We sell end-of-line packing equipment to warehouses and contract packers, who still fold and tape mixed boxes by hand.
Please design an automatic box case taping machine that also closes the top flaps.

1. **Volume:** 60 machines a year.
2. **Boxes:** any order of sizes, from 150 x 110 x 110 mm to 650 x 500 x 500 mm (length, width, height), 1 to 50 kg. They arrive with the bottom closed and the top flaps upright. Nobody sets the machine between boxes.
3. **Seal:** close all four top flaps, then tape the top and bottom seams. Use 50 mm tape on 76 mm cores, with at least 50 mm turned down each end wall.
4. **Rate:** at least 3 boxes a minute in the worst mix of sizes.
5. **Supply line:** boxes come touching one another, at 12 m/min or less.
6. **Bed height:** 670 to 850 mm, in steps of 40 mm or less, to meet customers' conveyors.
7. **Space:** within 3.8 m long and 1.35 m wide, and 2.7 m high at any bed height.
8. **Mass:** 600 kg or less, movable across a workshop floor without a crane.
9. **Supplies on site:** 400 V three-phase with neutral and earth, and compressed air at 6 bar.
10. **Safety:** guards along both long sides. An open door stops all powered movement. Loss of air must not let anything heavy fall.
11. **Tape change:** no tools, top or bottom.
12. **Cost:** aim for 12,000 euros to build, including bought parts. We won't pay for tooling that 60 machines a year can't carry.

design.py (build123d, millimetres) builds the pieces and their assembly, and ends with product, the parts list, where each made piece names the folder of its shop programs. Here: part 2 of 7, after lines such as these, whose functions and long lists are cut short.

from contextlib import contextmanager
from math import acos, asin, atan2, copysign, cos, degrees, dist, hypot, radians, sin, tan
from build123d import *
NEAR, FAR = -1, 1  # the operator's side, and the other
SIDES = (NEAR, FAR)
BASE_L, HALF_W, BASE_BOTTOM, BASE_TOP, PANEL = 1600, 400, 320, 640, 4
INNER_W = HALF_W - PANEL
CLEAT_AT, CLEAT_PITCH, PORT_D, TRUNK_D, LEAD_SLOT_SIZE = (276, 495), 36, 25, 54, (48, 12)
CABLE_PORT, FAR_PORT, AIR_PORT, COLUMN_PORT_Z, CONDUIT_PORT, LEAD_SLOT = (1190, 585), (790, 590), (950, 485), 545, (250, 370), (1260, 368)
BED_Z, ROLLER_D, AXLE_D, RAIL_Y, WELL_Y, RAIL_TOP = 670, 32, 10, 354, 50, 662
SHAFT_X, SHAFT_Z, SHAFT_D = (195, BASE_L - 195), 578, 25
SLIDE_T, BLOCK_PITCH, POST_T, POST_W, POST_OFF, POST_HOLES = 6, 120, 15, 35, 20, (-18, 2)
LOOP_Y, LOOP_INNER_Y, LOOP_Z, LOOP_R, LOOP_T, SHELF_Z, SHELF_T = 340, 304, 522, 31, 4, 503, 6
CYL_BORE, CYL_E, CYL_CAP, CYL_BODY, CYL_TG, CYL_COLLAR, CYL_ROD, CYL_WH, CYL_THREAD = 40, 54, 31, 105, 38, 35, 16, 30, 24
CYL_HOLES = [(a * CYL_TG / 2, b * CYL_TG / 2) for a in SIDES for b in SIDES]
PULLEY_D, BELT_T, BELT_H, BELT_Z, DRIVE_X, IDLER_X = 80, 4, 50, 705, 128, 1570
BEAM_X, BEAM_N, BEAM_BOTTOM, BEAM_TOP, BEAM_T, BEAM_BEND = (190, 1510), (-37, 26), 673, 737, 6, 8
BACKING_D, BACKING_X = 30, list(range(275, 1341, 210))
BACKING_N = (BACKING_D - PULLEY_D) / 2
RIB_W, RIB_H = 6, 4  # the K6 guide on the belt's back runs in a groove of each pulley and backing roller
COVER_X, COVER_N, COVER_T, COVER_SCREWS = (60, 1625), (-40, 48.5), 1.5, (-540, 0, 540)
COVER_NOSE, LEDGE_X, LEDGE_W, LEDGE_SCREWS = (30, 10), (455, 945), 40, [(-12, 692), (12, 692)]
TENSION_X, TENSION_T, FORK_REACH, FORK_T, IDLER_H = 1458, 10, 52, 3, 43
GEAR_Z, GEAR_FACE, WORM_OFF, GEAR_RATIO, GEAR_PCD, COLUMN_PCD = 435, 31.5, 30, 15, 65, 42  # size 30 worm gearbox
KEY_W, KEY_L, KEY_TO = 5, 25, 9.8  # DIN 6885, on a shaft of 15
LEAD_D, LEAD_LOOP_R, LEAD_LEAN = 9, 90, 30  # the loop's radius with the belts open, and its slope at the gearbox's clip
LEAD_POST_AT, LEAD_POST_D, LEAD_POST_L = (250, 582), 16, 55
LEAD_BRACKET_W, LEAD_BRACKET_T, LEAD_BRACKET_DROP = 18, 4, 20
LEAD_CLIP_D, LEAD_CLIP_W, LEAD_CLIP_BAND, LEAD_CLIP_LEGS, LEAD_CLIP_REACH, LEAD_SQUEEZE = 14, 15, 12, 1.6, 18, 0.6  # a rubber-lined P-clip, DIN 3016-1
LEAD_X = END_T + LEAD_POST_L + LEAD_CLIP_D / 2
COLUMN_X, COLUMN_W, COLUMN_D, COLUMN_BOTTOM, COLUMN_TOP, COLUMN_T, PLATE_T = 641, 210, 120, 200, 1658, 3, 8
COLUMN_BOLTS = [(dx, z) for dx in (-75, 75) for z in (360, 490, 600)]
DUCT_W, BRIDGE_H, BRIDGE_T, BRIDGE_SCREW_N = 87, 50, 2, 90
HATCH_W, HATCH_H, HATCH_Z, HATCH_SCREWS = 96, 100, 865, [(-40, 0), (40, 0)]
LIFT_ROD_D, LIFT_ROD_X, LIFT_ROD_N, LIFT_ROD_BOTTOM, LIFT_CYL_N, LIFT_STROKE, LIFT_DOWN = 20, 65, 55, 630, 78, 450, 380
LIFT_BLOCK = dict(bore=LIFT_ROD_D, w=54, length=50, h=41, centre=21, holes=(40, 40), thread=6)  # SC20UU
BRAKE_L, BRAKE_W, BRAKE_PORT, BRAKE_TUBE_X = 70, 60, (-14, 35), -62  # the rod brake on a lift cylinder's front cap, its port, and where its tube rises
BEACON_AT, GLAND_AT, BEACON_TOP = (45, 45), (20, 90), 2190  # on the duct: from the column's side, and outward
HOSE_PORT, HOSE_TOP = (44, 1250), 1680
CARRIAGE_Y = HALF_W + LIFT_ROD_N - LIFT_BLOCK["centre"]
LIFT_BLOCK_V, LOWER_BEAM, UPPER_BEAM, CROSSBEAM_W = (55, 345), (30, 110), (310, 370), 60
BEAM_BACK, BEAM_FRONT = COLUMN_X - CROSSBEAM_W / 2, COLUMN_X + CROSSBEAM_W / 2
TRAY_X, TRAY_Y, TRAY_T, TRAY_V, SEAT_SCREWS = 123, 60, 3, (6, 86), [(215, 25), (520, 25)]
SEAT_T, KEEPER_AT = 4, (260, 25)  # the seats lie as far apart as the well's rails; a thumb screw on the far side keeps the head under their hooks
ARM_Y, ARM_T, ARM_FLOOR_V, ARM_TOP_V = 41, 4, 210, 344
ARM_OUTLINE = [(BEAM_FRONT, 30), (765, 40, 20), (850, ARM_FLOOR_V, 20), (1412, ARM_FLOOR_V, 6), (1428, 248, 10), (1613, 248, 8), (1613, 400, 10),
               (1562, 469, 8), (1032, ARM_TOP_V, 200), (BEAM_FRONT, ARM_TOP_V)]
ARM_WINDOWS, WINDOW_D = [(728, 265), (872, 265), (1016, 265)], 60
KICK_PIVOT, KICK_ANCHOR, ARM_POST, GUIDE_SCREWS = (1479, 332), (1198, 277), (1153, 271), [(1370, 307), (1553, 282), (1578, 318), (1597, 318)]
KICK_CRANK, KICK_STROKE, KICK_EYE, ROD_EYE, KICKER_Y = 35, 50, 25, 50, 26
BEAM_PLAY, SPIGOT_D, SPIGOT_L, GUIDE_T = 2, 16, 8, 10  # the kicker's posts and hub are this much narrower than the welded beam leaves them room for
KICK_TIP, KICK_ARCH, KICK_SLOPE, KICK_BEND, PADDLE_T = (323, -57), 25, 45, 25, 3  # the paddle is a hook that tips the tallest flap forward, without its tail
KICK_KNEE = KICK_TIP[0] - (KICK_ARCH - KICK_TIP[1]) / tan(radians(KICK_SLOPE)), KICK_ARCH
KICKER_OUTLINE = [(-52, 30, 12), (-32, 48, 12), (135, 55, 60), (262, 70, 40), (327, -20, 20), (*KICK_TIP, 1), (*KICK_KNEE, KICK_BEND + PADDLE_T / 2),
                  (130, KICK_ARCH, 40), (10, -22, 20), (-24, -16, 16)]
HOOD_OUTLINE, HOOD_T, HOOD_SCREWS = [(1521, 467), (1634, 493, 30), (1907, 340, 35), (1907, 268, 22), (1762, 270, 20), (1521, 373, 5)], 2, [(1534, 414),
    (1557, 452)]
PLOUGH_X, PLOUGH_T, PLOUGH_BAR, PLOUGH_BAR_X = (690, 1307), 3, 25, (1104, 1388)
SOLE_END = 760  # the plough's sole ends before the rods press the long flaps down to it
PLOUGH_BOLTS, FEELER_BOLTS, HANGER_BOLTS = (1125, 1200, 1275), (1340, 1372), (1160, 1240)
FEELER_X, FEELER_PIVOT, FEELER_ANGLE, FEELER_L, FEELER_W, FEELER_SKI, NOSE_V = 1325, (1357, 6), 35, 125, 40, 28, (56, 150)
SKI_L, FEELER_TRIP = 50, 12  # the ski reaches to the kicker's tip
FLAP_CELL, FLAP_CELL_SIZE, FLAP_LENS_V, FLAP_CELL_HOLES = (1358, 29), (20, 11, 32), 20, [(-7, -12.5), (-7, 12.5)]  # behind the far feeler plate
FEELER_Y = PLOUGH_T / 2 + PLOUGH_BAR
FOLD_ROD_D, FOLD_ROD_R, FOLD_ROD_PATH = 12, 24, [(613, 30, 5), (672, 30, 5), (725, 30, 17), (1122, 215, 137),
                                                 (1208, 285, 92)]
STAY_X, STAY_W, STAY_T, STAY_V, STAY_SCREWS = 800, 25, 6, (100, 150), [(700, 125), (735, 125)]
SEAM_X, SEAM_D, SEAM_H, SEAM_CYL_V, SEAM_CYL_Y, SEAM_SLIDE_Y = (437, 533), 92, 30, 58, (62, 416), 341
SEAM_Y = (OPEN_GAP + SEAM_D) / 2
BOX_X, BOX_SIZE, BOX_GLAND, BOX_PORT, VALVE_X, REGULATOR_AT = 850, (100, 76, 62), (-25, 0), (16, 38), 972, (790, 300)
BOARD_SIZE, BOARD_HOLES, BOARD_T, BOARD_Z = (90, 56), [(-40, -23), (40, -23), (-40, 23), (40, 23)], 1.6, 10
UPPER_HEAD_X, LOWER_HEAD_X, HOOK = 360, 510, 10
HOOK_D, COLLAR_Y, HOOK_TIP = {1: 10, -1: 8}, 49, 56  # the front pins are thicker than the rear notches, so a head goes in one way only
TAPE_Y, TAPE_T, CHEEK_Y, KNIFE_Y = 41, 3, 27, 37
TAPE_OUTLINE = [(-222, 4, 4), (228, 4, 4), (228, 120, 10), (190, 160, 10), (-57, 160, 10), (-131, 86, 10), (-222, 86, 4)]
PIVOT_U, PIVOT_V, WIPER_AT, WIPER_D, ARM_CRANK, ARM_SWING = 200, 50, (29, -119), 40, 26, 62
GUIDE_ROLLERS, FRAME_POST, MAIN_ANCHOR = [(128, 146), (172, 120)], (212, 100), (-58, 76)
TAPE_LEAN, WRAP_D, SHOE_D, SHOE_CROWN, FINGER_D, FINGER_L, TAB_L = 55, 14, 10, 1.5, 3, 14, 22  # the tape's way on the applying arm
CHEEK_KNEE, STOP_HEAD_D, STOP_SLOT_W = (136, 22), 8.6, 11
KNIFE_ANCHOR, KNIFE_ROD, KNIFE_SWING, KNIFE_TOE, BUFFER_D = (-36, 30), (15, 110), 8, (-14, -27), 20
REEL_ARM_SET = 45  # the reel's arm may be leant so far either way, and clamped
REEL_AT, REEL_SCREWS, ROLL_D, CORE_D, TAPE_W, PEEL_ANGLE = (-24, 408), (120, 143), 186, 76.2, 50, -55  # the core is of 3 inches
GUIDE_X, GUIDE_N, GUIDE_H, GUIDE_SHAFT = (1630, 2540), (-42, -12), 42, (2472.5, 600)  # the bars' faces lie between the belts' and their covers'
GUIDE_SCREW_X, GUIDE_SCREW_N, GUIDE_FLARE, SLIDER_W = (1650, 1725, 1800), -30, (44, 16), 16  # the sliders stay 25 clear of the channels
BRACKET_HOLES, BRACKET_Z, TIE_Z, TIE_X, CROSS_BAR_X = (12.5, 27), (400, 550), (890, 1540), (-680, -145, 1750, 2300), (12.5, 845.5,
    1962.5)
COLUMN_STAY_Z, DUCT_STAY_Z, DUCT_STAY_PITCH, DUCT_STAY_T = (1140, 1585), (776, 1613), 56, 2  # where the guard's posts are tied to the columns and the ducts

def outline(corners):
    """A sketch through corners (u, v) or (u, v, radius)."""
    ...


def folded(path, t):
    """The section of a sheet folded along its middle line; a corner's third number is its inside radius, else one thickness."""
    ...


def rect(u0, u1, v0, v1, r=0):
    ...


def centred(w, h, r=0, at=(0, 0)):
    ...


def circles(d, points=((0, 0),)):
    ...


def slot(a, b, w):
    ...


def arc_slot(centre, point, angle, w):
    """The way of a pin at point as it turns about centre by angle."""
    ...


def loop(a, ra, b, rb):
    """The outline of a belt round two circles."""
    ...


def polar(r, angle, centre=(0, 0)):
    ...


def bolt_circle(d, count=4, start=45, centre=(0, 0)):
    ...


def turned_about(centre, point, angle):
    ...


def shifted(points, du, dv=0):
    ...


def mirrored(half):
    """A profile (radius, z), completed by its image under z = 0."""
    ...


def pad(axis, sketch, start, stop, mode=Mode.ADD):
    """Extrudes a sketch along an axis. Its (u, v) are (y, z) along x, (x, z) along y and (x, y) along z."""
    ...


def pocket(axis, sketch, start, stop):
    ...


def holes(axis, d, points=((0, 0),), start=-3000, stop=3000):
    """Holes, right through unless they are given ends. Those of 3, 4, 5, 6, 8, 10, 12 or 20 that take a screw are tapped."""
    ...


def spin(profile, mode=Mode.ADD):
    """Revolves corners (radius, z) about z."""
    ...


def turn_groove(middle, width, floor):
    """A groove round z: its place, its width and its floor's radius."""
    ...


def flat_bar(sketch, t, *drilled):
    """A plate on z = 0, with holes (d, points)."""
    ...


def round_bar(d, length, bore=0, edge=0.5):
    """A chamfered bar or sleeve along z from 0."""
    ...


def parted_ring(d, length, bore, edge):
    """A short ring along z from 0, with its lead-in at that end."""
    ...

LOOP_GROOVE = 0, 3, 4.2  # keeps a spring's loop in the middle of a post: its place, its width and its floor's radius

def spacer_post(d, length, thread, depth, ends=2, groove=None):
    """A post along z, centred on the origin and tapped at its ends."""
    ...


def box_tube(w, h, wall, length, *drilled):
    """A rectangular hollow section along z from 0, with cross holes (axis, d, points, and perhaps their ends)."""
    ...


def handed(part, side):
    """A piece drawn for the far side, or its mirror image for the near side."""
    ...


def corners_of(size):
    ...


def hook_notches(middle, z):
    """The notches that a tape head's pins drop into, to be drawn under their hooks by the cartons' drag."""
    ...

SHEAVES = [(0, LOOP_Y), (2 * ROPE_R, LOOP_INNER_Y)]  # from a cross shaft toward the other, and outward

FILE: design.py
def make_sheave_shelf():
    inner = SHEAVES[1][0]
    with BuildPart() as shelf:
        pad("z", outline([(-25, INNER_W), (-25, LOOP_Y - 18, 10), (inner - 10, LOOP_INNER_Y - 18, 10), (inner + 18, LOOP_INNER_Y - 18, 10),
                          (inner + 18, LOOP_INNER_Y + 18, 10), (inner, INNER_W)]), -SHELF_T / 2, SHELF_T / 2)
        holes("z", 8.5, SHEAVES)
    return shelf.part


def make_sheave_stud():
    low = LOOP_Z - SHELF_Z - SHELF_T - 11
    with BuildPart() as stud:
        spin([(0, -14), (4, -14), (4, 0), (9, 0), (9, low), (6, low), (6, low + 22.1), (9, low + 22.1), (9, low + 25), (0, low + 25)])
    return stud.part


def make_sheave():
    with BuildPart() as sheave:
        half = [(6.05, 11), (14, 11), (14, 6), (LOOP_R + 5, 6), (LOOP_R + 5, 3.5), (LOOP_R - 0.2, 2.2, 1.5)]
        spin(mirrored(half))
    return sheave.part


# ---------------------------------------------------------------- side belts

POST_X = (SHAFT_X[0] - POST_OFF, SHAFT_X[1] + POST_OFF)
COVER_MID = sum(COVER_X) / 2
IDLER_SLOT = ((IDLER_X - 8, 0), (IDLER_X + 10, 0))


def belt_beam(side):
    inner, web, edge, relief = BEAM_N[0], BEAM_N[1] - BEAM_T / 2, BEAM_FLAT - 3, BEAM_X[0] - BEAM_T
    low, high = (BEAM_BOTTOM, BEAM_FLOOR), (BEAM_TOP - BEAM_T, BEAM_TOP)
    with BuildPart() as beam:
        pad("x", folded([(inner, sum(low) / 2), (web, sum(low) / 2, BEAM_BEND), (web, sum(high) / 2, BEAM_BEND), (inner, sum(high) / 2)], BEAM_T), *BEAM_X)
        pad("z", outline([(BEAM_X[0], inner), (BEAM_X[0], edge), (relief, edge, 2), (relief, 32, 6), (DRIVE_X - 32, 32, 20), (DRIVE_X - 32, inner, 20)]),
            *low)  # ear for the drive
        pad("z", outline([(BEAM_X[1], inner), (BEAM_X[1], edge), (IDLER_X - 30, edge), (IDLER_X - 20, 20, 10), (IDLER_X + 30, 20, 10),
                          (IDLER_X + 55, 0, 10), (GUIDE_SCREW_X[-1] + 15, GUIDE_N[1], 3),
                          (GUIDE_SCREW_X[-1] + 15, GUIDE_N[0] + 2, 3), (IDLER_X + 55, GUIDE_N[0] + 2), (IDLER_X + 30, inner)]),
                          *low)  # ear for the idler and the guide bar
        pad("z", outline([(BEAM_X[1], inner), (BEAM_X[1], edge), (IDLER_X - 30, edge), (IDLER_X - 20, 20, 10), (IDLER_X + 30, 20, 10),
                          (IDLER_X + 30, inner, 20)]), *high)
        holes("z", 27, [(DRIVE_X, 0)], *low)
        holes("z", 5.5, bolt_circle(COLUMN_PCD, centre=(DRIVE_X, 0)), *low)
        holes("z", 9, [(x, n) for x in POST_X for n in POST_HOLES], *low)
        holes("z", 14, [(POST_X[1], n) for n in POST_HOLES], *high)  # for the driver
        for x in (TENSION_X - 12, TENSION_X + TENSION_T):
            pocket("z", rect(x, x + 12, inner - 5, 0, 2), *high)  # for a spanner on the tension nuts
        holes("z", 6.5, [(x, BACKING_N) for x in BACKING_X], *low)
        holes("z", 8.2, [(x, BACKING_N) for x in BACKING_X], *high)
        holes("z", 5, [(COVER_MID + dx, 0) for dx in COVER_SCREWS], *high)
        holes("z", 6, [(x, GUIDE_SCREW_N) for x in GUIDE_SCREW_X], *low)
        pocket("z", slot(*IDLER_SLOT, 10.3), *low)
        pocket("z", slot(*IDLER_SLOT, 15.3), *high)
    return handed(beam.part, side)


def make_near_belt_beam():
    return belt_beam(NEAR)


def make_far_belt_beam():
    return belt_beam(FAR)


BEAM_FLOOR, BEAM_GAP, BEAM_FLAT = BEAM_BOTTOM + BEAM_T, BEAM_TOP - BEAM_BOTTOM - 2 * BEAM_T, BEAM_N[1] - BEAM_T - BEAM_BEND


def make_tension_lug():
    with BuildPart() as lug:
        pad("z", centred(2 * BEAM_FLAT, BEAM_GAP), 0, TENSION_T)
        holes("z", 9)
    return lug.part


FORK_W, FORK_Z = 30, IDLER_H / 2 + 1 + FORK_T / 2
FORK_PATH = [(FORK_W / 2, -FORK_Z), (FORK_T / 2 - FORK_REACH, -FORK_Z), (FORK_T / 2 - FORK_REACH, FORK_Z), (FORK_W / 2, FORK_Z)]


def make_idler_fork():
    with BuildPart() as fork:
        pad("y", folded(FORK_PATH, FORK_T), -FORK_W / 2, FORK_W / 2)
        holes("z", 15.3)
        holes("x", 9)
    return fork.part


PULLEY_GROOVE = 0, RIB_W + 1, PULLEY_D / 2 - RIB_H - 0.5
BACKING_GROOVE = BELT_Z - BEAM_FLOOR - 0.2, RIB_W + 2, BACKING_D / 2 - RIB_H - 0.5


def make_idler_pulley():
    with BuildPart() as pulley:
        half = [(13, IDLER_H / 2 - 9), (15.99, IDLER_H / 2 - 9), (15.99, IDLER_H / 2 - 0.5), (16.5, IDLER_H / 2), (PULLEY_D / 2 - 1, IDLER_H / 2),
                (PULLEY_D / 2, IDLER_H / 2 - 4)]
        spin(mirrored(half))
        turn_groove(*PULLEY_GROOVE)
    return pulley.part


def stepped_pin(d, foot):
    """A pin that stands with its shoulder on the belt beam's lower flange and ends flush with the upper one."""
    top = BEAM_GAP + BEAM_T - 0.3
    with BuildPart() as pin:
        spin([(0, 0.3 - BEAM_T), (foot / 2 - 0.5, 0.3 - BEAM_T), (foot / 2, 0.8 - BEAM_T), (foot / 2, 0), (d / 2, 0), (d / 2, top - 0.5), (d / 2 - 0.5, top),
              (0, top)])
    return pin.part


def make_idler_axle():
    return stepped_pin(14.97, 10)


def make_bearing_spacer():
    return round_bar(20, IDLER_H - 18, 15.1, 0.3)


def make_backing_pin():
    return stepped_pin(8, 6.55)


def make_backing_roller():
    with BuildPart() as roller:
        add(round_bar(BACKING_D, BEAM_GAP - 1, 8.2))
        turn_groove(*BACKING_GROOVE)
    return roller.part


def make_side_belt():
    """Closed round two pulleys, at the origin and along x."""
    round_pulleys = lambda r: loop((0, 0), r, (IDLER_X - DRIVE_X, 0), r)
    with BuildPart() as belt:
        pad("z", round_pulleys(PULLEY_D / 2 + BELT_T), -BELT_H / 2, BELT_H / 2)
        for end in SIDES:
            pocket("z", round_pulleys(PULLEY_D / 2), end * RIB_W / 2, end * BELT_H / 2)
        pocket("z", round_pulleys(PULLEY_D / 2 - RIB_H), -BELT_H / 2, BELT_H / 2)
    return belt.part


DRIVE_COLUMN_H = BEAM_BOTTOM - GEAR_Z - GEAR_FACE


def make_drive_column():
    top = DRIVE_COLUMN_H
    with BuildPart() as column:
        spin([(11, 2), (15, 2), (15, 0), (39, 0), (39.5, 0.5), (39.5, 8), (26, 8), (26, top - 0.5), (25.5, top), (16.5, top), (16, top - 0.5), (16, top - 9),
              (11, top - 9)])  # the recess in its foot clears the gearbox's hollow shaft
        holes("z", 6.6, bolt_circle(GEAR_PCD), 0, 8)
        holes("z", 5, bolt_circle(COLUMN_PCD), top - 14, top)
    return column.part


def keyed_shaft(steps, keys):
    """A shaft along z through corners (radius, z), tapped M6 at both ends, with keyways (radius, z) on its +x side."""
    with BuildPart() as shaft:
        spin([(0, steps[0][1]), *steps, (0, steps[-1][1])])
        for r, z in keys:
            pocket("x", slot((0, z - (KEY_L - KEY_W) / 2), (0, z + (KEY_L - KEY_W) / 2), KEY_W), r - 3, r + 1)
        holes("z", 6, start=steps[0][1], stop=steps[0][1] + 12)
        holes("z", 6, start=steps[-1][1] - 12, stop=steps[-1][1])
    return shaft.part


HUB_TOP, PULLEY_KEY_Z = BELT_Z + 18, BELT_Z - 12  # the drive pulley's hub ends below its rim, so that its screw stays under the cover
DRIVE_STEPS = [(6.5, 1 - GEAR_FACE), (6.99, 1.5 - GEAR_FACE), (6.99, GEAR_FACE), (10, GEAR_FACE), (10, BEAM_BOTTOM - 9 - GEAR_Z),
               (7.505, BEAM_BOTTOM - 9 - GEAR_Z), (7.505, BEAM_BOTTOM - 1 - GEAR_Z), (7.49, BEAM_BOTTOM - GEAR_Z), (7.49, HUB_TOP - 1.5 - GEAR_Z),
               (7, HUB_TOP - 1 - GEAR_Z)]
DRIVE_KEYS = [(7, 5), (7.5, PULLEY_KEY_Z - GEAR_Z)]


def make_drive_shaft():
    return keyed_shaft(DRIVE_STEPS, DRIVE_KEYS)


def make_drive_pulley():
    r, low, top = PULLEY_D / 2, BEAM_BOTTOM - BELT_Z, HUB_TOP - BELT_Z
    with BuildPart() as pulley:
        spin([(8, low), (9.5, low), (9.5, low + 1), (12.5, low + 1), (12.5, -21), (r - 1, -21), (r, -17), (r, 20), (r - 1, 24), (14, 24), (14, top), (7.51, top),
              (7.51, low + 0.5)])  # the hub's step bears on the inner ring only
        turn_groove(*PULLEY_GROOVE)
        pocket("z", rect(0, KEY_TO, -KEY_W / 2, KEY_W / 2), low, top)
    return pulley.part


LEDGE_TOP = BELT_Z - BELT_H / 2 - 0.5


def make_belt_cover():
    half, t = (COVER_X[1] - COVER_X[0]) / 2, COVER_T
    with BuildPart() as cover:
        pad("x", folded([(COVER_N[0], t / 2), (COVER_N[1] - t / 2, t / 2), (COVER_N[1] - t / 2, LEDGE_TOP + t - BEAM_TOP)], t), 2 * t + 1 - half,
            half - 2 * t - 1)
        pad("y", folded([(t / 2 - half, -54), (t / 2 - half, t / 2), (half - t / 2, t / 2), (half - t / 2, -54)], t), COVER_N[0] + COVER_NOSE[1],
            COVER_N[1] - 2 * t - 1)
        for end in SIDES:  # its corners lead a carton in
            x = end * (half - 2 * t - 1)
            pocket("z", outline([(x, COVER_N[0]), (x, COVER_N[0] + COVER_NOSE[1]), (x - end * COVER_NOSE[0], COVER_N[0])]), 0, t)
            holes("y", 3, [(end * (x - COVER_MID) + dx, z - BEAM_TOP) for x in LEDGE_X for dx, z in LEDGE_SCREWS])  # for either side's ledges
        holes("z", 5.5, [(dx, 0) for dx in COVER_SCREWS])
    return cover.part


def make_belt_ledge():
    """Reaches under the belt's return run."""
    t, n = COVER_T, COVER_N[1] + COVER_T / 2
    with BuildPart() as ledge:
        pad("x", folded([(n, LEDGE_SCREWS[0][1] + 8), (n, LEDGE_TOP - t / 2), (PULLEY_D / 2 - 2, LEDGE_TOP - t / 2)], t), -LEDGE_W / 2, LEDGE_W / 2)
        holes("y", 3.4, LEDGE_SCREWS)
    return ledge.part


def make_lead_post():
    return spacer_post(LEAD_POST_D, LEAD_POST_L, 5, 14)


GEAR_HOLE = polar(GEAR_PCD / 2, 45)[0]  # the gearbox's four tapped holes, each way from its output
LEAD_BRACKET_FACE, LEAD_BRACKET_SCREWS = LEAD_X + LEAD_CLIP_D / 2 - DRIVE_X, [(k * GEAR_HOLE, 0) for k in SIDES]


def make_lead_bracket():
    """Lies under z = 0, on the gearbox's two inner holes. On either side of the machine, the clip is set square to one slope of its point."""
    half, t, x = LEAD_BRACKET_W / 2, LEAD_BRACKET_T, LEAD_BRACKET_FACE
    point = -LEAD_BRACKET_DROP - half / cos(radians(LEAD_LEAN))
    with BuildPart() as bracket:
        pad("y", folded([(GEAR_HOLE + half, -t / 2), (x + t / 2, -t / 2), (x + t / 2, point)], t), -half, half)
        for side in SIDES:
            pocket("x", outline([(0, point), (side * half, point), (side * half, point + half * tan(radians(LEAD_LEAN)))]), x, x + t)
        holes("z", 6.6, LEAD_BRACKET_SCREWS)
        holes("x", 5, [(0, -LEAD_BRACKET_DROP)])
    return bracket.part


def make_lead_clip():
    """Drawn closed; its lining squeezes the lead, which runs along y, and its legs lie on z = 0."""
    middle, end = [(0, LEAD_CLIP_D / 2)], LEAD_CLIP_REACH + LEAD_CLIP_BAND / 2
    with BuildPart() as clip:
        pad("z", centred(end, LEAD_CLIP_BAND, at=(end / 2, 0)), 0, LEAD_CLIP_LEGS)
        fillet(clip.edges().filter_by(Axis.Z).group_by(Axis.X)[-1], 0.4 * LEAD_CLIP_BAND)
        pad("y", circles(LEAD_CLIP_D, middle), -LEAD_CLIP_W / 2, LEAD_CLIP_W / 2)
        holes("y", LEAD_D - LEAD_SQUEEZE, middle)
        holes("z", 5.3, [(LEAD_CLIP_REACH, 0)])
    return clip.part


# ---------------------------------------------------------------- columns; drawn for the far side, from the middle of the column on the base's face

COLUMN_IN, COLUMN_DEEP = COLUMN_W / 2 - COLUMN_T, COLUMN_D - COLUMN_T
COLUMN_SECTION = [(-COLUMN_IN, 0), (COLUMN_IN, 0), (COLUMN_IN, COLUMN_DEEP, COLUMN_T + 1), (-COLUMN_IN, COLUMN_DEEP, COLUMN_T + 1)]
LIFT_RODS = [(side * LIFT_ROD_X, LIFT_ROD_N) for side in SIDES]
BRIDGE_SCREWS = [(side * LIFT_ROD_X, BRIDGE_SCREW_N) for side in SIDES]


def make_column():
    x, y = COLUMN_W / 2 - COLUMN_T / 2, COLUMN_D - COLUMN_T / 2
    with BuildPart() as column:
        pad("z", folded([(-x, 0), (-x, y), (x, y), (x, 0)], COLUMN_T), COLUMN_BOTTOM, COLUMN_TOP)
        pocket("y", centred(HATCH_W - 32, HATCH_H - 20, 5, (0, HATCH_Z)), 0, COLUMN_D)  # reaches the piston rod's nut
        holes("y", 3, shifted(HATCH_SCREWS, 0, HATCH_Z))
        holes("x", 5, [(BRACKET_HOLES[0], z) for z in COLUMN_STAY_Z])
    return column.part


def make_hatch():
    with BuildPart() as hatch:
        pad("z", centred(HATCH_W, HATCH_H, 6), 0, 2)
        holes("z", 3.4, HATCH_SCREWS)
    return hatch.part


def make_column_floor():
    with BuildPart() as floor:
        pad("z", outline(COLUMN_SECTION), 0, PLATE_T)
        holes("z", 6.6, shifted(CYL_HOLES, 0, LIFT_CYL_N))
        holes("z", CYL_COLLAR + 0.4, [(0, LIFT_CYL_N)])
    return floor.part


def make_column_top():
    with BuildPart() as top:
        pad("z", outline(COLUMN_SECTION), 0, PLATE_T)
        holes("z", LIFT_ROD_D + 0.1, LIFT_RODS)
        holes("z", 8, BRIDGE_SCREWS)
        pocket("z", slot((0, -20), (0, LIFT_CYL_N), CYL_ROD + 4), 0, PLATE_T)  # the cylinder goes in and out with its rod locked where it stands
    return top.part


def make_column_mount():
    with BuildPart() as mount:
        pad("z", rect(-COLUMN_IN, COLUMN_IN, BASE_BOTTOM + 10, BASE_TOP), 0, PLATE_T)
        holes("z", 8, COLUMN_BOLTS)
        holes("z", PORT_D + 2, [(0, COLUMN_PORT_Z)])
    return mount.part


def make_rod_seat():
    with BuildPart() as seat:
        pad("z", outline(COLUMN_SECTION), 0, PLATE_T)
        pocket("z", rect(-30, 30, LIFT_CYL_N - 56, LIFT_CYL_N + 29, 3), 0, PLATE_T)  # the cylinder and its tubes pass
        holes("z", LIFT_ROD_D + 0.25, LIFT_RODS)
        holes("z", 12, [(BRAKE_TUBE_X, LIFT_CYL_N - BRAKE_PORT[0])])
    return seat.part


def make_lift_rod():
    return spacer_post(LIFT_ROD_D, COLUMN_TOP - LIFT_ROD_BOTTOM, 8, 22, ends=1)


DUCT_T, BEACON_SEAT = 2, 12


def cable_duct(side):
    """Open toward the column, whose side lies on x = 0."""
    x, y = DUCT_W - DUCT_T / 2, COLUMN_D / 2 - 3 - DUCT_T / 2
    with BuildPart() as duct:
        pad("z", folded([(-2, -y), (x, -y), (x, y), (-2, y)], DUCT_T), BASE_TOP, COLUMN_TOP + BRIDGE_T)
        pocket("y", outline([(-5, 0), (0, 0), (0, COLUMN_TOP - BRIDGE_H), (3.5, COLUMN_TOP - BRIDGE_H), (3.5, COLUMN_TOP + 5), (-5, COLUMN_TOP + 5)]),
               -COLUMN_D, COLUMN_D)
        if side == FAR:
            holes("y", 20.4, [HOSE_PORT], -COLUMN_D, 0)
    return duct.part


def make_near_duct():
    return cable_duct(NEAR)


def make_far_duct():
    return cable_duct(FAR)


DUCT_IN = COLUMN_D / 2 - 3 - DUCT_T
DUCT_SECTION = [(3.5, -DUCT_IN), (DUCT_W - DUCT_T, -DUCT_IN, 3), (DUCT_W - DUCT_T, DUCT_IN, 3), (3.5, DUCT_IN)]


def make_gland_boss():
    return flat_bar(circles(40), PLATE_T, (20, [(0, 0)]))


def make_far_duct_lid():
    with BuildPart() as lid:
        pad("z", outline(DUCT_SECTION), 0, DUCT_T)
    return lid.part


def make_near_duct_lid():
    with BuildPart() as lid:
        pad("z", outline(DUCT_SECTION), 0, BEACON_SEAT)
        holes("z", 12, [(BEACON_AT[0], COLUMN_D / 2 - BEACON_AT[1])])
        holes("z", 20, [(GLAND_AT[0], COLUMN_D / 2 - GLAND_AT[1])])
    return lid.part


def make_bridge():
    """A pan that lies over both columns; their tops are its z = 0."""
    t, x, y = BRIDGE_T, COLUMN_W / 2 + 0.9 + BRIDGE_T / 2, HALF_W + COLUMN_D + 0.9 + BRIDGE_T / 2
    with BuildPart() as bridge:
        pad("y", folded([(-x, t - BRIDGE_H), (-x, t / 2, 1.6), (x, t / 2, 1.6), (x, t - BRIDGE_H)], t), 4 - y, y - 4)
        pad("x", folded([(-y, t - BRIDGE_H), (-y, t / 2, 1.6), (y, t / 2, 1.6), (y, t - BRIDGE_H)], t), 4 - x, x - 4)
        holes("z", 9, [(dx, side * (HALF_W + n)) for side in SIDES for dx, n in LIFT_RODS + BRIDGE_SCREWS])
    return bridge.part


BEACON_D, BEACON_LAMP, BEACON_GAP, BEACON_FOOT = 44, 60, 6, 1940
BEACON_Z = [BEACON_TOP - 8 - BEACON_LAMP - k * (BEACON_LAMP + BEACON_GAP) for k in range(3)]


def make_beacon_pole():
    base = COLUMN_TOP + BRIDGE_T
    with BuildPart() as pole:
        spin([(4, -14), (6, -14), (6, 0), (13, 0), (13, 36), (7, 40), (7, BEACON_FOOT - base), (BEACON_D / 2, BEACON_FOOT - base, 4),
              (BEACON_D / 2, BEACON_TOP - base, 4), (0, BEACON_TOP - base), (0, 200), (4, 200)])
        for z in BEACON_Z:
            spin([(10, z - base), (BEACON_D, z - base), (BEACON_D, z - base + BEACON_LAMP), (10, z - base + BEACON_LAMP)], Mode.SUBTRACT)
    return pole.part


def make_red_lamp():
    return round_bar(BEACON_D, BEACON_LAMP, 20, 0)


def make_amber_lamp():
    return round_bar(BEACON_D, BEACON_LAMP, 20, 0)


def make_green_lamp():
    return round_bar(BEACON_D, BEACON_LAMP, 20, 0)


# ---------------------------------------------------------------- lifting head; z = 0 is its sole

CARRIAGE_HOLES = [(side * LIFT_ROD_X + dx, v + dv) for side in SIDES for v in LIFT_BLOCK_V for dx, dv in corners_of(LIFT_BLOCK["holes"])]
CROSSBEAM_L = 2 * (CARRIAGE_Y - PLATE_T)
SEAM_CYL_SCREWS, ROD_HANGER_SCREWS = (SEAM_CYL_Y[0] + 50, SEAM_CYL_Y[1] - 50), corners_of((30, 24))


def make_carriage_plate():
    with BuildPart() as plate:
        pad("z", rect(-96, 96, LOWER_BEAM[0] - 25, LIFT_BLOCK_V[1] + 30, 4), 0, PLATE_T)
        holes("z", 6.6, CARRIAGE_HOLES)
        holes("z", 8.5, [(0, sum(LOWER_BEAM) / 2), (0, sum(UPPER_BEAM) / 2)])
    return plate.part


def make_upper_crossbeam():
    return box_tube(CROSSBEAM_W, UPPER_BEAM[1] - UPPER_BEAM[0], 3, CROSSBEAM_L)


def make_lower_crossbeam():
    return box_tube(CROSSBEAM_W, LOWER_BEAM[1] - LOWER_BEAM[0], 4, CROSSBEAM_L,
                    ("x", 5.5, [(SEAM_CYL_V - sum(LOWER_BEAM) / 2, CROSSBEAM_L / 2 + side * y) for side in SIDES for y in SEAM_CYL_SCREWS]),
                    ("y", 4, shifted(ROD_HANGER_SCREWS, 0, CROSSBEAM_L / 2), -80, 0))


def make_lift_lug():
    reach = HALF_W + LIFT_CYL_N - CARRIAGE_Y
    with BuildPart() as lug:
        pad("z", outline([(-26, 0), (26, 0), (26, reach + 20, 8), (-26, reach + 20, 8)]), 0, 10)
        pocket("z", slot((0, reach), (0, reach + 40), 13), 0, 10)
    return lug.part


def tray_side(side):
    """The near side turns the corner and makes the tray's end."""
    y, low, high = side * (TRAY_Y - TRAY_T / 2), *TRAY_V
    end = [(TRAY_X + TRAY_T / 2, y), (TRAY_X + TRAY_T / 2, TRAY_Y - TRAY_T)] if side == NEAR else [(TRAY_X, y)]
    with BuildPart() as tray:
        pad("z", folded([(BEAM_BACK, y), *end], TRAY_T), low, high)
        pocket("y", outline([(TRAY_X - 5, low + 18), (TRAY_X + 9, low + 18), (TRAY_X + 30, low), (TRAY_X + 30, low - 5), (TRAY_X - 5, low - 5)]), -TRAY_Y,
               TRAY_Y)
        holes("y", 5.5, SEAT_SCREWS)
        if side == FAR:
            holes("y", 5.5, [KEEPER_AT, *shifted(SENSOR_POST_SCREWS, UPPER_HEAD_X)])
    return tray.part


def make_near_tray_side():
    return tray_side(NEAR)


def make_far_tray_side():
    return tray_side(FAR)


def tape_seat(side):
    """Carries the tape head's pins; its foot is the skid that keeps the flaps down."""
    y, low = WELL_Y + SEAT_T / 2, SEAT_T / 2
    with BuildPart() as seat:
        pad("x", folded([(y, PIVOT_V + 20), (y, low, 5), (y + 22, low)], SEAT_T), TRAY_X + 18, BEAM_BACK - 12)
        hook_notches(UPPER_HEAD_X, PIVOT_V)
        holes("y", 5, SEAT_SCREWS + [KEEPER_AT] * (side == FAR))
    return handed(seat.part, side)


def make_near_tape_seat():
    return tape_seat(NEAR)


def make_far_tape_seat():
    return tape_seat(FAR)


def make_seat_pad():  # holds a seat off the tray, so that the head's pins pass right through it
    return flat_bar(circles(20), TRAY_Y - TRAY_T - WELL_Y - SEAT_T, (5.5, [(0, 0)]))


KEEPER_L = 20


def make_keeper_screw():
    with BuildPart() as screw:
        spin([(0, -KEEPER_L), (2, -KEEPER_L), (2.5, 0.5 - KEEPER_L), (2.5, 0), (5, 0), (5, 7.5), (10, 7.5), (10, 11.5, 1), (0, 11.5)])
    return screw.part


TAPE_SENSOR, LENS_AT = (-94, 365), (9, 7)  # from a tape head's middle; it counts the reflector dots on the reel's disc as they pass, and so sees a broken or spent tape


def make_tape_sensor_post():
    with BuildPart() as post:
        pad("z", outline(shifted([(-37, TRAY_V[1] - 35), (37, TRAY_V[1] - 35), (37, 384, 6), (-37, 384, 6)], TAPE_SENSOR[0])), 0, 3)
        holes("z", 5.5, [TAPE_SENSOR, *SENSOR_POST_SCREWS])
        holes("z", 10, shifted([TAPE_SENSOR], *LENS_AT))
    return post.part


SENSOR_POST_SCREWS = [(TAPE_SENSOR[0] + k * 21, TRAY_V[1] - 8) for k in SIDES]

POST_SEATS = [ARM_POST, KICK_ANCHOR, KICK_PIVOT]


def beam_plate(post_hole):
    with BuildPart() as plate:
        pad("y", outline(ARM_OUTLINE), 0, ARM_T)
        holes("y", WINDOW_D, ARM_WINDOWS)
        holes("y", post_hole, POST_SEATS)
        holes("y", 4.5, GUIDE_SCREWS)
        holes("y", 6.6, HOOD_SCREWS + [REGULATOR_AT])
        holes("y", 6, STAY_SCREWS)
    return plate.part


def make_beam_plate():
    """The posts are screwed tight to it."""
    return beam_plate(9)


def make_far_beam_plate():
    """The posts' spigots slide in it, so the beam's width doesn't matter to them."""
    return beam_plate(SPIGOT_D + 0.3)


BOX_SCREWS, VALVE_SCREWS = [(BOX_X - 20, 0), (BOX_X + 20, 0)], [(VALVE_X - 22, 0), (VALVE_X + 22, 0)]
TUBE_PORTS = [(VALVE_X - 48, 20), (VALVE_X + 48, 14)]


def make_beam_roof():
    knee, crown = ARM_OUTLINE[-2], ARM_OUTLINE[-3]
    end = polar(490, degrees(atan2(crown[1] - knee[1], crown[0] - knee[0])), knee)
    with BuildPart() as roof:
        pad("y", folded([(BEAM_FRONT, ARM_TOP_V - 3), (knee[0] + 16, ARM_TOP_V - 3), (end[0], end[1] - 3.5)], ARM_T), -ARM_Y, ARM_Y)
        holes("z", 4, BOX_SCREWS + VALVE_SCREWS)
        holes("z", PORT_D, TUBE_PORTS)
    return roof.part


HANGER_HOLES = [(x, side * (PLOUGH_T + PLOUGH_BAR) / 2) for x in HANGER_BOLTS for side in SIDES]


def make_beam_floor():
    with BuildPart() as floor:
        pad("z", rect(PLOUGH_BAR_X[0] - 10, PLOUGH_BAR_X[1] + 14, -ARM_Y, ARM_Y), 0, PLATE_T)
        holes("z", 6, HANGER_HOLES)
    return floor.part


def make_beam_post():
    return spacer_post(16, 2 * ARM_Y - BEAM_PLAY, 8, 18)


def make_anchor_post():  # the pin of the kicker cylinder's rear eye, ISO 15552 MP4
    return spacer_post(12, 2 * ARM_Y - BEAM_PLAY, 8, 18)


def make_anchor_sleeve():
    return round_bar(18, ARM_Y - BEAM_PLAY - 14.5, 12.2)


def make_post_spigot():
    return parted_ring(SPIGOT_D, SPIGOT_L, 8.5, 0.5)


def make_arm_guide():
    """Slides in after the kicker, with its fork round the pivot post."""
    (x, v), r = KICK_PIVOT, 8.5
    with BuildPart() as guide:
        pad("z", outline([(1358, 295, 4), (1545, 270, 4), (1607, 270, 4), (1607, 332, 4), (1505, 352, 10), (x - 15, 352, 4), (x - 15, v + r, 2), (x + r, v + r, 8),
                          (x + r, v - r, 8), (1358, v - r, 4)]), 0, GUIDE_T)
        holes("z", 4, GUIDE_SCREWS)
    return guide.part


# The kicker's crank pin lies where the cylinder, drawn in, reaches it.
KICK_SPAN, KICK_REACH = dist(KICK_PIVOT, KICK_ANCHOR), KICK_EYE + CYL_BODY + KICK_STROKE + CYL_WH + ROD_EYE
KICK_ANGLES = [degrees(acos((KICK_SPAN ** 2 + KICK_CRANK ** 2 - reach ** 2) / (2 * KICK_SPAN * KICK_CRANK))) for reach in (KICK_REACH,
    KICK_REACH + KICK_STROKE)]
KICK_PIN = polar(KICK_CRANK, degrees(atan2(KICK_ANCHOR[1] - KICK_PIVOT[1], KICK_ANCHOR[0] - KICK_PIVOT[0])) - KICK_ANGLES[0])
KICK_SWING = int(KICK_ANGLES[1] - KICK_ANGLES[0])


def make_kicker_cheek():
    with BuildPart() as cheek:
        pad("z", outline(KICKER_OUTLINE), 0, 3)
        holes("z", 26.2)
        holes("z", 6.6, [KICK_PIN])
        holes("z", 26, [(75, 28)])
    return cheek.part


KICKER_HUB_Y = ARM_Y - GUIDE_T - BEAM_PLAY / 2


def make_kicker_hub():
    return round_bar(26, 2 * KICKER_HUB_Y, 18)


def make_kicker_paddle():
    with BuildPart() as paddle:
        pad("y", folded([(145, KICK_ARCH), (*KICK_KNEE, KICK_BEND), KICK_TIP], PADDLE_T), -KICKER_Y, KICKER_Y)
    return paddle.part


def make_crank_pin():
    return spacer_post(12, 2 * KICKER_Y, 6, 14)


def make_crank_sleeve():
    return round_bar(16, KICKER_Y - 8.3, 12.2)


def make_kicker_bush():
    return round_bar(18.04, 20, 16.06, 0.2)


def make_hood_cheek():
    with BuildPart() as cheek:
        pad("z", outline(HOOD_OUTLINE), 0, HOOD_T)
        holes("z", 6.6, HOOD_SCREWS)
    return cheek.part


def make_hood_roof():
    start, crown, nose = HOOD_OUTLINE[:3]
    with BuildPart() as roof:
        pad("y", folded([(start[0], start[1] - 1.5), (crown[0], crown[1] - 1.7, 28), (nose[0] - 1.5, nose[1] - 1, 33), (nose[0] - 1.5, 292)], HOOD_T),
            -ARM_Y - ARM_T, ARM_Y + ARM_T)
    return roof.part


PLOUGH_V, PLOUGH_NOSE_R = ARM_FLOOR_V - PLOUGH_BAR / 2, 25


def make_plough():
    with BuildPart() as plough:
        pad("z", outline([(PLOUGH_X[0], 3), (PLOUGH_X[1], 3, PLOUGH_NOSE_R), (PLOUGH_X[1], ARM_FLOOR_V - PLOUGH_BAR, 3),
                          (PLOUGH_BAR_X[1], ARM_FLOOR_V - PLOUGH_BAR), (PLOUGH_BAR_X[1], ARM_FLOOR_V), (PLOUGH_BAR_X[0], ARM_FLOOR_V),
                          (PLOUGH_BAR_X[0], 141, 30), (PLOUGH_X[0], 14, 3)]), 0, PLOUGH_T)
        holes("z", 6.6, [(x, PLOUGH_V) for x in PLOUGH_BOLTS + FEELER_BOLTS])
    return plough.part


def make_plough_sole():
    with BuildPart() as sole:
        pad("y", folded([(SOLE_END, 1.5), (PLOUGH_X[1] + 1.5, 1.5, PLOUGH_NOSE_R), (PLOUGH_X[1] + 1.5, 110)], 3), -15, 15)
    return sole.part


def make_plough_bar():
    with BuildPart() as bar:
        pad("x", centred(PLOUGH_BAR, PLOUGH_BAR), *PLOUGH_BAR_X)
        holes("y", 6.6, [(x, 0) for x in PLOUGH_BOLTS + FEELER_BOLTS])
        holes("z", 6.6, [(x, 0) for x in HANGER_BOLTS])
    return bar.part


FEELER_KNEE = (10, -10)  # where the blade turns up into a ski, from its pivot
FEELER_STOP, FEELER_PIN = (polar(1 + d / 2, FEELER_SKI + 90, polar(along, FEELER_SKI, FEELER_KNEE)) for d, along in ((6, 16), (10, 30)))
FEELER_STOP_AT, FEELER_PIN_AT = (turned_about(FEELER_PIVOT, spot, FEELER_ANGLE) for spot in shifted([FEELER_STOP, FEELER_PIN], *FEELER_PIVOT))
NOSE_POST, FEELER_SWITCH, SWITCH_EYE, SWITCH_W, SWITCH_GAP = (1357, 100), (FEELER_X + 10, 26), 5, 18, 2


def make_feeler_plate():
    with BuildPart() as plate:
        pad("z", outline([(FEELER_X, ARM_FLOOR_V), (FEELER_X, 10, 5), (FEELER_PIVOT[0], -6, 10), (PLOUGH_BAR_X[1], 22, 6), (PLOUGH_BAR_X[1], ARM_FLOOR_V)]), 0,
            3)
        holes("z", 6.6, [(x, PLOUGH_V) for x in FEELER_BOLTS])
        holes("z", 5.5, [FEELER_PIVOT, NOSE_POST])
        pocket("z", slot(*shifted([(0, -4), (0, 4)], *FEELER_SWITCH), 5.5), 0, 3)  # sets where the head stops
        holes("z", 6, [FEELER_STOP_AT])
        holes("z", 3, shifted(FLAP_CELL_HOLES, *FLAP_CELL))
    return plate.part


def make_feeler_post():
    return spacer_post(10, 2 * FEELER_Y, 5, 14, groove=LOOP_GROOVE)


def make_feeler_hub():
    return round_bar(18, 2 * FEELER_Y - 0.6, 10.2)


def make_feeler_pin():
    return spacer_post(10, FEELER_W, 5, 0, ends=0, groove=LOOP_GROOVE)


def make_feeler_blade():
    with BuildPart() as blade:
        pad("y", folded([(-FEELER_L, FEELER_KNEE[1]), (*FEELER_KNEE, 6), polar(SKI_L, FEELER_SKI, FEELER_KNEE)], 2), -FEELER_W / 2, FEELER_W / 2)
        fillet(blade.edges().filter_by(Axis.Z).group_by(Axis.X)[0], 5)
    return blade.part


def make_feeler_vane():
    """Passes beside the switch, so that the blade is free to go on after it has answered."""
    edge = degrees(atan2(FEELER_SWITCH[1] + SWITCH_EYE - FEELER_PIVOT[1], FEELER_SWITCH[0] - FEELER_PIVOT[0])) + FEELER_TRIP - FEELER_ANGLE
    foot = FEELER_KNEE[1] + 1
    with BuildPart() as vane:
        pad("z", outline([(-40, foot), (-13, foot), (-13, 0), polar(13, edge), (*polar(41, edge), 2), (-40, 22, 8)]), 0, 3)
    return vane.part


def make_feeler_stop_pin():
    return round_bar(6, 2 * FEELER_Y + 6, 0, 0.6)


def make_flap_nose():
    y, front = FEELER_Y + 4, PLOUGH_BAR_X[1] + 9
    with BuildPart() as nose:
        pad("z", folded([(FEELER_X + 2, -y), (front, -y, 8), (front, y, 8), (FEELER_X + 2, y)], 2), *NOSE_V)
        holes("y", 5.5, [NOSE_POST])
    return nose.part


def make_feeler_switch():
    with BuildPart() as switch:
        pad("y", rect(-9, 9, -26, 14, 2), 0, SWITCH_W)
        holes("y", 10, [(0, SWITCH_EYE)], SWITCH_W - 0.3, SWITCH_W)  # sensing face
        holes("y", 5, start=0, stop=10)
    return switch.part


def make_flap_photocell():
    """Looks upstream, for the edge of the upright front flap."""
    w, t, h = FLAP_CELL_SIZE
    with BuildPart() as cell:
        pad("y", centred(w, h, 1.5), 0, t)
        holes("x", 6, [(t / 2, FLAP_LENS_V - FLAP_CELL[1])], w / 2 - 1, w / 2)  # lens
        holes("y", 3.2, FLAP_CELL_HOLES)
    return cell.part


def make_rod_hanger():  # the rods are welded under its edges, so that the flaps meet no step
    (y, v), top = FOLD_ROD_PATH[0][1:], LOWER_BEAM[0] - 1.5
    with BuildPart() as hanger:
        pad("x", folded([(-y, v + FOLD_ROD_D / 2), (-y, top), (y, top), (y, v + FOLD_ROD_D / 2)], 3), -25, 25)
        holes("z", 4.5, ROD_HANGER_SCREWS)
    return hanger.part


def folding_rod(side):
    points = [Vector(x, side * y, v) for x, y, v in FOLD_ROD_PATH]
    with BuildPart() as rod:
        with BuildLine() as path:
            start = points[0]
            for before, corner, after in zip(points, points[1:], points[2:]):
                back, on = (before - corner).normalized(), (after - corner).normalized()
                reach = FOLD_ROD_R / tan(acos(back.dot(on)) / 2)
                Line(start, corner + back * reach)
                start = TangentArc(corner + back * reach, corner + on * reach, tangent=-back) @ 1
            Line(start, points[-1])
        with BuildSketch(Plane(points[0], z_dir=points[1] - points[0])):
            Circle(FOLD_ROD_D / 2)
        sweep(path=path.wire())
        chamfer([face.outer_wire().edge() for face in rod.faces().filter_by(GeomType.PLANE)], 1)
    return rod.part


def make_near_folding_rod():
    return folding_rod(NEAR)


def make_far_folding_rod():
    return folding_rod(FAR)


def rod_stay(side):
    """Its foot lies on the kicker beam; its leg stands on the rod's rising length, in that length's upright plane."""
    (x0, y0, v0), (x1, y1, v1) = FOLD_ROD_PATH[2:4]
    run, splay, seat = dist((x0, y0), (x1, y1)), degrees(atan2(y1 - y0, x1 - x0)), ARM_Y + ARM_T + STAY_T / 2
    slope, middle = (v1 - v0) / run, (STAY_X - x0) / cos(radians(splay))
    back = lambda s: (s, v0 + s * slope + FOLD_ROD_D / 2 * hypot(1, slope))
    first, last = middle - STAY_W / 2, middle + STAY_W / 2
    with BuildPart() as stay:
        pad("z", folded([(STAY_SCREWS[0][0] - 15, seat), polar((seat - y0) / sin(radians(splay)), splay, (x0, y0)), polar(last, splay, (x0, y0))], STAY_T), *STAY_V)
        with BuildSketch(Plane((x0, y0, 0), x_dir=polar(1, splay), z_dir=polar(1, splay - 90))):
            add(outline([back(first), back(last), (last, STAY_V[0]), (first, STAY_V[0])]))
        extrude(amount=STAY_T / 2, both=True)
        holes("y", 6.6, STAY_SCREWS)
    return handed(stay.part, side)


def make_near_rod_stay():
    return rod_stay(NEAR)


def make_far_rod_stay():
    return rod_stay(FAR)


# The rodless cylinder is drawn along y from its middle; its back lies on x = 0. Its ball guide takes 50 N m, and the rollers put 20 and 11 on it at full pressure.
SEAM_CYL_L, SEAM_CYL_SIZE, SEAM_DEEP, SEAM_HOLES = SEAM_CYL_Y[1] - SEAM_CYL_Y[0], (34, 44), 50, corners_of((44, 24))
SEAM_CYL_HOLES = [(y - sum(SEAM_CYL_Y) / 2, 0) for y in SEAM_CYL_SCREWS]


def make_seam_cylinder():
    (deep, high), half = SEAM_CYL_SIZE, SEAM_CYL_L / 2
    with BuildPart() as body:
        pad("y", rect(-deep, 0, -high / 2, high / 2, 2), -half, half)
        pad("y", rect(-deep - 7, -deep, 6, 18), -half, half)  # the guide's rail
        holes("y", 18, [(-22, -6)], 22 - half, half - 22)
        pocket("y", rect(-deep, -25, -8, -4), 22 - half, half - 22)  # the slot, under its sealing band
        holes("x", 5, SEAM_CYL_HOLES, -12, 0)
    return body.part


def make_seam_carriage():
    deep = SEAM_CYL_SIZE[0]
    with BuildPart() as carriage:
        pad("y", rect(-SEAM_DEEP, -deep - 1, -24, 24, 2), -50, 50)
        pocket("y", rect(-deep - 7.05, -deep, 5.95, 18.05), -50, 50)
        pad("y", rect(-deep - 1, -25, -7.9, -4.1), -12, 12)
        pad("y", circles(17.8, [(-22, -6)]), -50, 50)
        holes("x", 5, SEAM_HOLES, -SEAM_DEEP, 8.5 - SEAM_DEEP)
    return carriage.part


SEAM_FACE = BEAM_BACK - SEAM_DEEP


def seam_bracket(side):
    with BuildPart() as bracket:
        pad("y", folded([(SEAM_X[0] - 18, 2), (SEAM_FACE - 2, 2), (SEAM_FACE - 2, SEAM_CYL_V + 22)], 4), SEAM_Y - 14, SEAM_SLIDE_Y + 31)
        holes("z", 6.6, [(x, SEAM_Y) for x in SEAM_X])
        holes("x", 5.5, shifted(SEAM_HOLES, SEAM_SLIDE_Y, SEAM_CYL_V))
    return handed(bracket.part, side)


def make_near_seam_bracket():
    return seam_bracket(NEAR)


def make_far_seam_bracket():
    return seam_bracket(FAR)


def make_seam_roller():
    with BuildPart() as roller:
        r = SEAM_D / 2
        spin([(6.1, 0), (r - 3, 0), (r, -3), (r, 3 - SEAM_H), (r - 3, -SEAM_H), (10, -SEAM_H), (10, 5 - SEAM_H), (6.1, 5 - SEAM_H)])
    return roller.part


def headed_pin(d, length, head, high):
    """A pin along z from 0, where it is tapped M6, with its head beyond length."""
    with BuildPart() as pin:
        spin([(0, 0), (d / 2 - 0.5, 0), (d / 2, 0.5), (d / 2, length), (head / 2, length), (head / 2, length + high - 0.5), (head / 2 - 0.5, length + high),
              (0, length + high)])
        holes("z", 6, start=0, stop=14)
    return pin.part


def make_seam_pin():
    return headed_pin(12, SEAM_H - 4.5, 18, 4)


def make_junction_box():
    w, d, h = BOX_SIZE
    with BuildPart() as box:
        pad("z", centred(w, d, 6), 0, h - 4)
        pocket("z", centred(w - 5, d - 5, 3.5), 2.5, h)
        pad("z", circles(8, BOARD_HOLES), 2.5, BOARD_Z)
        holes("z", 3, BOARD_HOLES, 2, BOARD_Z)
        holes("z", 4.5, shifted(BOX_SCREWS, -BOX_X))
        holes("x", PORT_D, [BOX_PORT], 0, w)
    return box.part


def make_junction_box_lid():
    w, d, h = BOX_SIZE
    with BuildPart() as lid:
        pad("z", centred(w, d, 6), h - 4, h)
        pad("z", centred(w - 5, d - 5, 3.5), h - 7, h - 4)
        holes("z", 20.4, [BOX_GLAND])
    return lid.part


def make_head_board():
    with BuildPart() as board:
        pad("z", centred(*BOARD_SIZE, 2), 0, BOARD_T)
        holes("z", 3.2, BOARD_HOLES)
    return board.part


def make_kicker_valve():
    with BuildPart() as valve:
        pad("z", centred(62, 24, 2), 0, 46)
        pad("z", centred(26, 22, 3), 46, 72)  # coil and plug
        holes("z", 4.5, shifted(VALVE_SCREWS, -VALVE_X))
        holes("z", 8, shifted(VALVE_SCREWS, -VALVE_X), 20, 46)
    return valve.part


def make_valve_silencer():
    return round_bar(14, 18, 0, 1)


def make_head_regulator():
    """Its lug lies on y = 0, and its gauge looks toward -y."""
    with BuildPart() as regulator:
        pad("y", rect(-12, 12, -30, 10, 3), -3, 0)
        pad("z", rect(-20, 20, -44, -3, 6), -62, -16)
        pad("z", circles(28, [(0, -27)]), -16, 26)
        pad("y", circles(14, [(0, -40)]), -52, -44)
        pad("y", circles(42, [(0, -40)]), -72, -52)
        holes("y", 6.6, start=-3, stop=0)
        holes("y", 13, start=-60, stop=-3)
    return regulator.part


# ---------------------------------------------------------------- tape heads; x is u, z is v


def tape_pivot(end):
    return end * PIVOT_U, PIVOT_V


def wiper(end):
    """end: 1 for the applying arm, upstream, and -1 for the wiping arm."""
    return end * (PIVOT_U - WIPER_AT[0]), PIVOT_V + WIPER_AT[1]


def crank(end):
    """The link's pins lie on opposite sides of the pivots, so that the arms turn opposite ways."""
    return polar(ARM_CRANK, -90 * end + end * ARM_SWING / 2, tape_pivot(end))


def on_tape(back, out):
    """A place on the applying arm: back along the tape from where it meets the roller, and out from its sticky side."""
    return polar(back, TAPE_LEAN + 90, polar(WIPER_D / 2 + TAPE_OFF + out, TAPE_LEAN, wiper(1)))


# The cut end stands 43 beyond the fingers, bowed stiff by the shoe. All three keep behind the path of the carton's top edge.
TAPE_OFF = 0.6
FINGER_AT, SHOE_AT, WRAP_AT = on_tape(21, 1), on_tape(26, -TAPE_OFF - SHOE_D / 2), on_tape(38, TAPE_OFF + WRAP_D / 2)
TAPE_POSTS = GUIDE_ROLLERS + [FRAME_POST, MAIN_ANCHOR, KNIFE_ANCHOR]


def stop_slot(centre, point, angle):
    """The way of a stop screw's head, which runs clear of the flanks and meets only the ends."""
    short = copysign(degrees((STOP_SLOT_W - STOP_HEAD_D) / 2 / dist(centre, point)), angle)
    return arc_slot(centre, turned_about(centre, point, short), angle - 2 * short, STOP_SLOT_W)


def make_tape_head_plate():
    with BuildPart() as plate:
        pad("y", outline(TAPE_OUTLINE), 0, TAPE_T)
        pocket("y", slot((56, 121), (100, 121), 30), 0, TAPE_T)
        holes("y", 10.2, [tape_pivot(end) for end in SIDES])
        holes("y", 5.5, TAPE_POSTS)
        low, high = ((REEL_AT[0], v) for v in REEL_SCREWS)
        holes("y", 6.6, [high])
        pocket("y", arc_slot(high, turned_about(high, low, -REEL_ARM_SET), 2 * REEL_ARM_SET, 6.6), 0, TAPE_T)
        holes("y", 7, shifted([KEEPER_AT], -UPPER_HEAD_X))
        pocket("y", stop_slot(tape_pivot(-1), crank(-1), ARM_SWING), 0, TAPE_T)
        pocket("y", stop_slot(tape_pivot(1), turned_about(tape_pivot(1), KNIFE_ROD, 1), -KNIFE_SWING - 1), 0, TAPE_T)  # the buffers stop the knife before this slot ends
    return plate.part


def pivot_post(end):
    """Its ends stand out of the plates, and hook into the tray or the well."""
    r, tip = HOOK_D[end] / 2, HOOK_TIP
    with BuildPart() as post:
        half = [(0, tip), (r - 0.5, tip), (r, tip - 0.5), *[(r, COLLAR_Y), (5, COLLAR_Y)] * (r < 5), (5, TAPE_Y), (6, TAPE_Y)]
        spin(mirrored(half))
    return post.part


def make_pivot_post():
    return pivot_post(1)


def make_rear_pivot_post():
    return pivot_post(-1)


def make_pin_collar():  # keeps the head in the middle of the well
    return parted_ring(18, COLLAR_Y - TAPE_Y - TAPE_T, 9.9, 0.5)


def make_tape_head_post():
    return spacer_post(10, 2 * TAPE_Y, 5, 14, groove=LOOP_GROOVE)


def make_arm_post():
    return spacer_post(10, 2 * CHEEK_Y, 5, 18, groove=LOOP_GROOVE)


def make_knife_post():
    return spacer_post(10, 2 * KNIFE_Y, 5, 14, groove=LOOP_GROOVE)


def make_guide_roller():
    return round_bar(20, 2 * TAPE_Y - 1, 10.2)


def make_clutch_post():
    return spacer_post(10, 2 * TAPE_Y, 5, 14)


def make_clutch_roller():
    """Knurled, for the tape's sticky side. It runs on two bushes, and the clutch between them lets the tape go forward only."""
    return round_bar(20, 2 * TAPE_Y - 1, 14)


def make_wrap_roller():  # knurled, on two bushes
    return round_bar(WRAP_D, 2 * CHEEK_Y - 1, 8)


def make_tape_shoe():
    """Its crown lifts the tape's middle between the two fingers that hold its edges."""
    end = CHEEK_Y + TAPE_T
    with BuildPart() as shoe:
        spin(mirrored([(0, end), (1.7, end), (2.02, end - 0.5), (2.02, CHEEK_Y), (SHOE_D / 2 - SHOE_CROWN, CHEEK_Y), (SHOE_D / 2, 5)]))
    return shoe.part


def make_wiper_roller():
    return round_bar(WIPER_D, 2 * CHEEK_Y - 1, 10.2, 1.5)
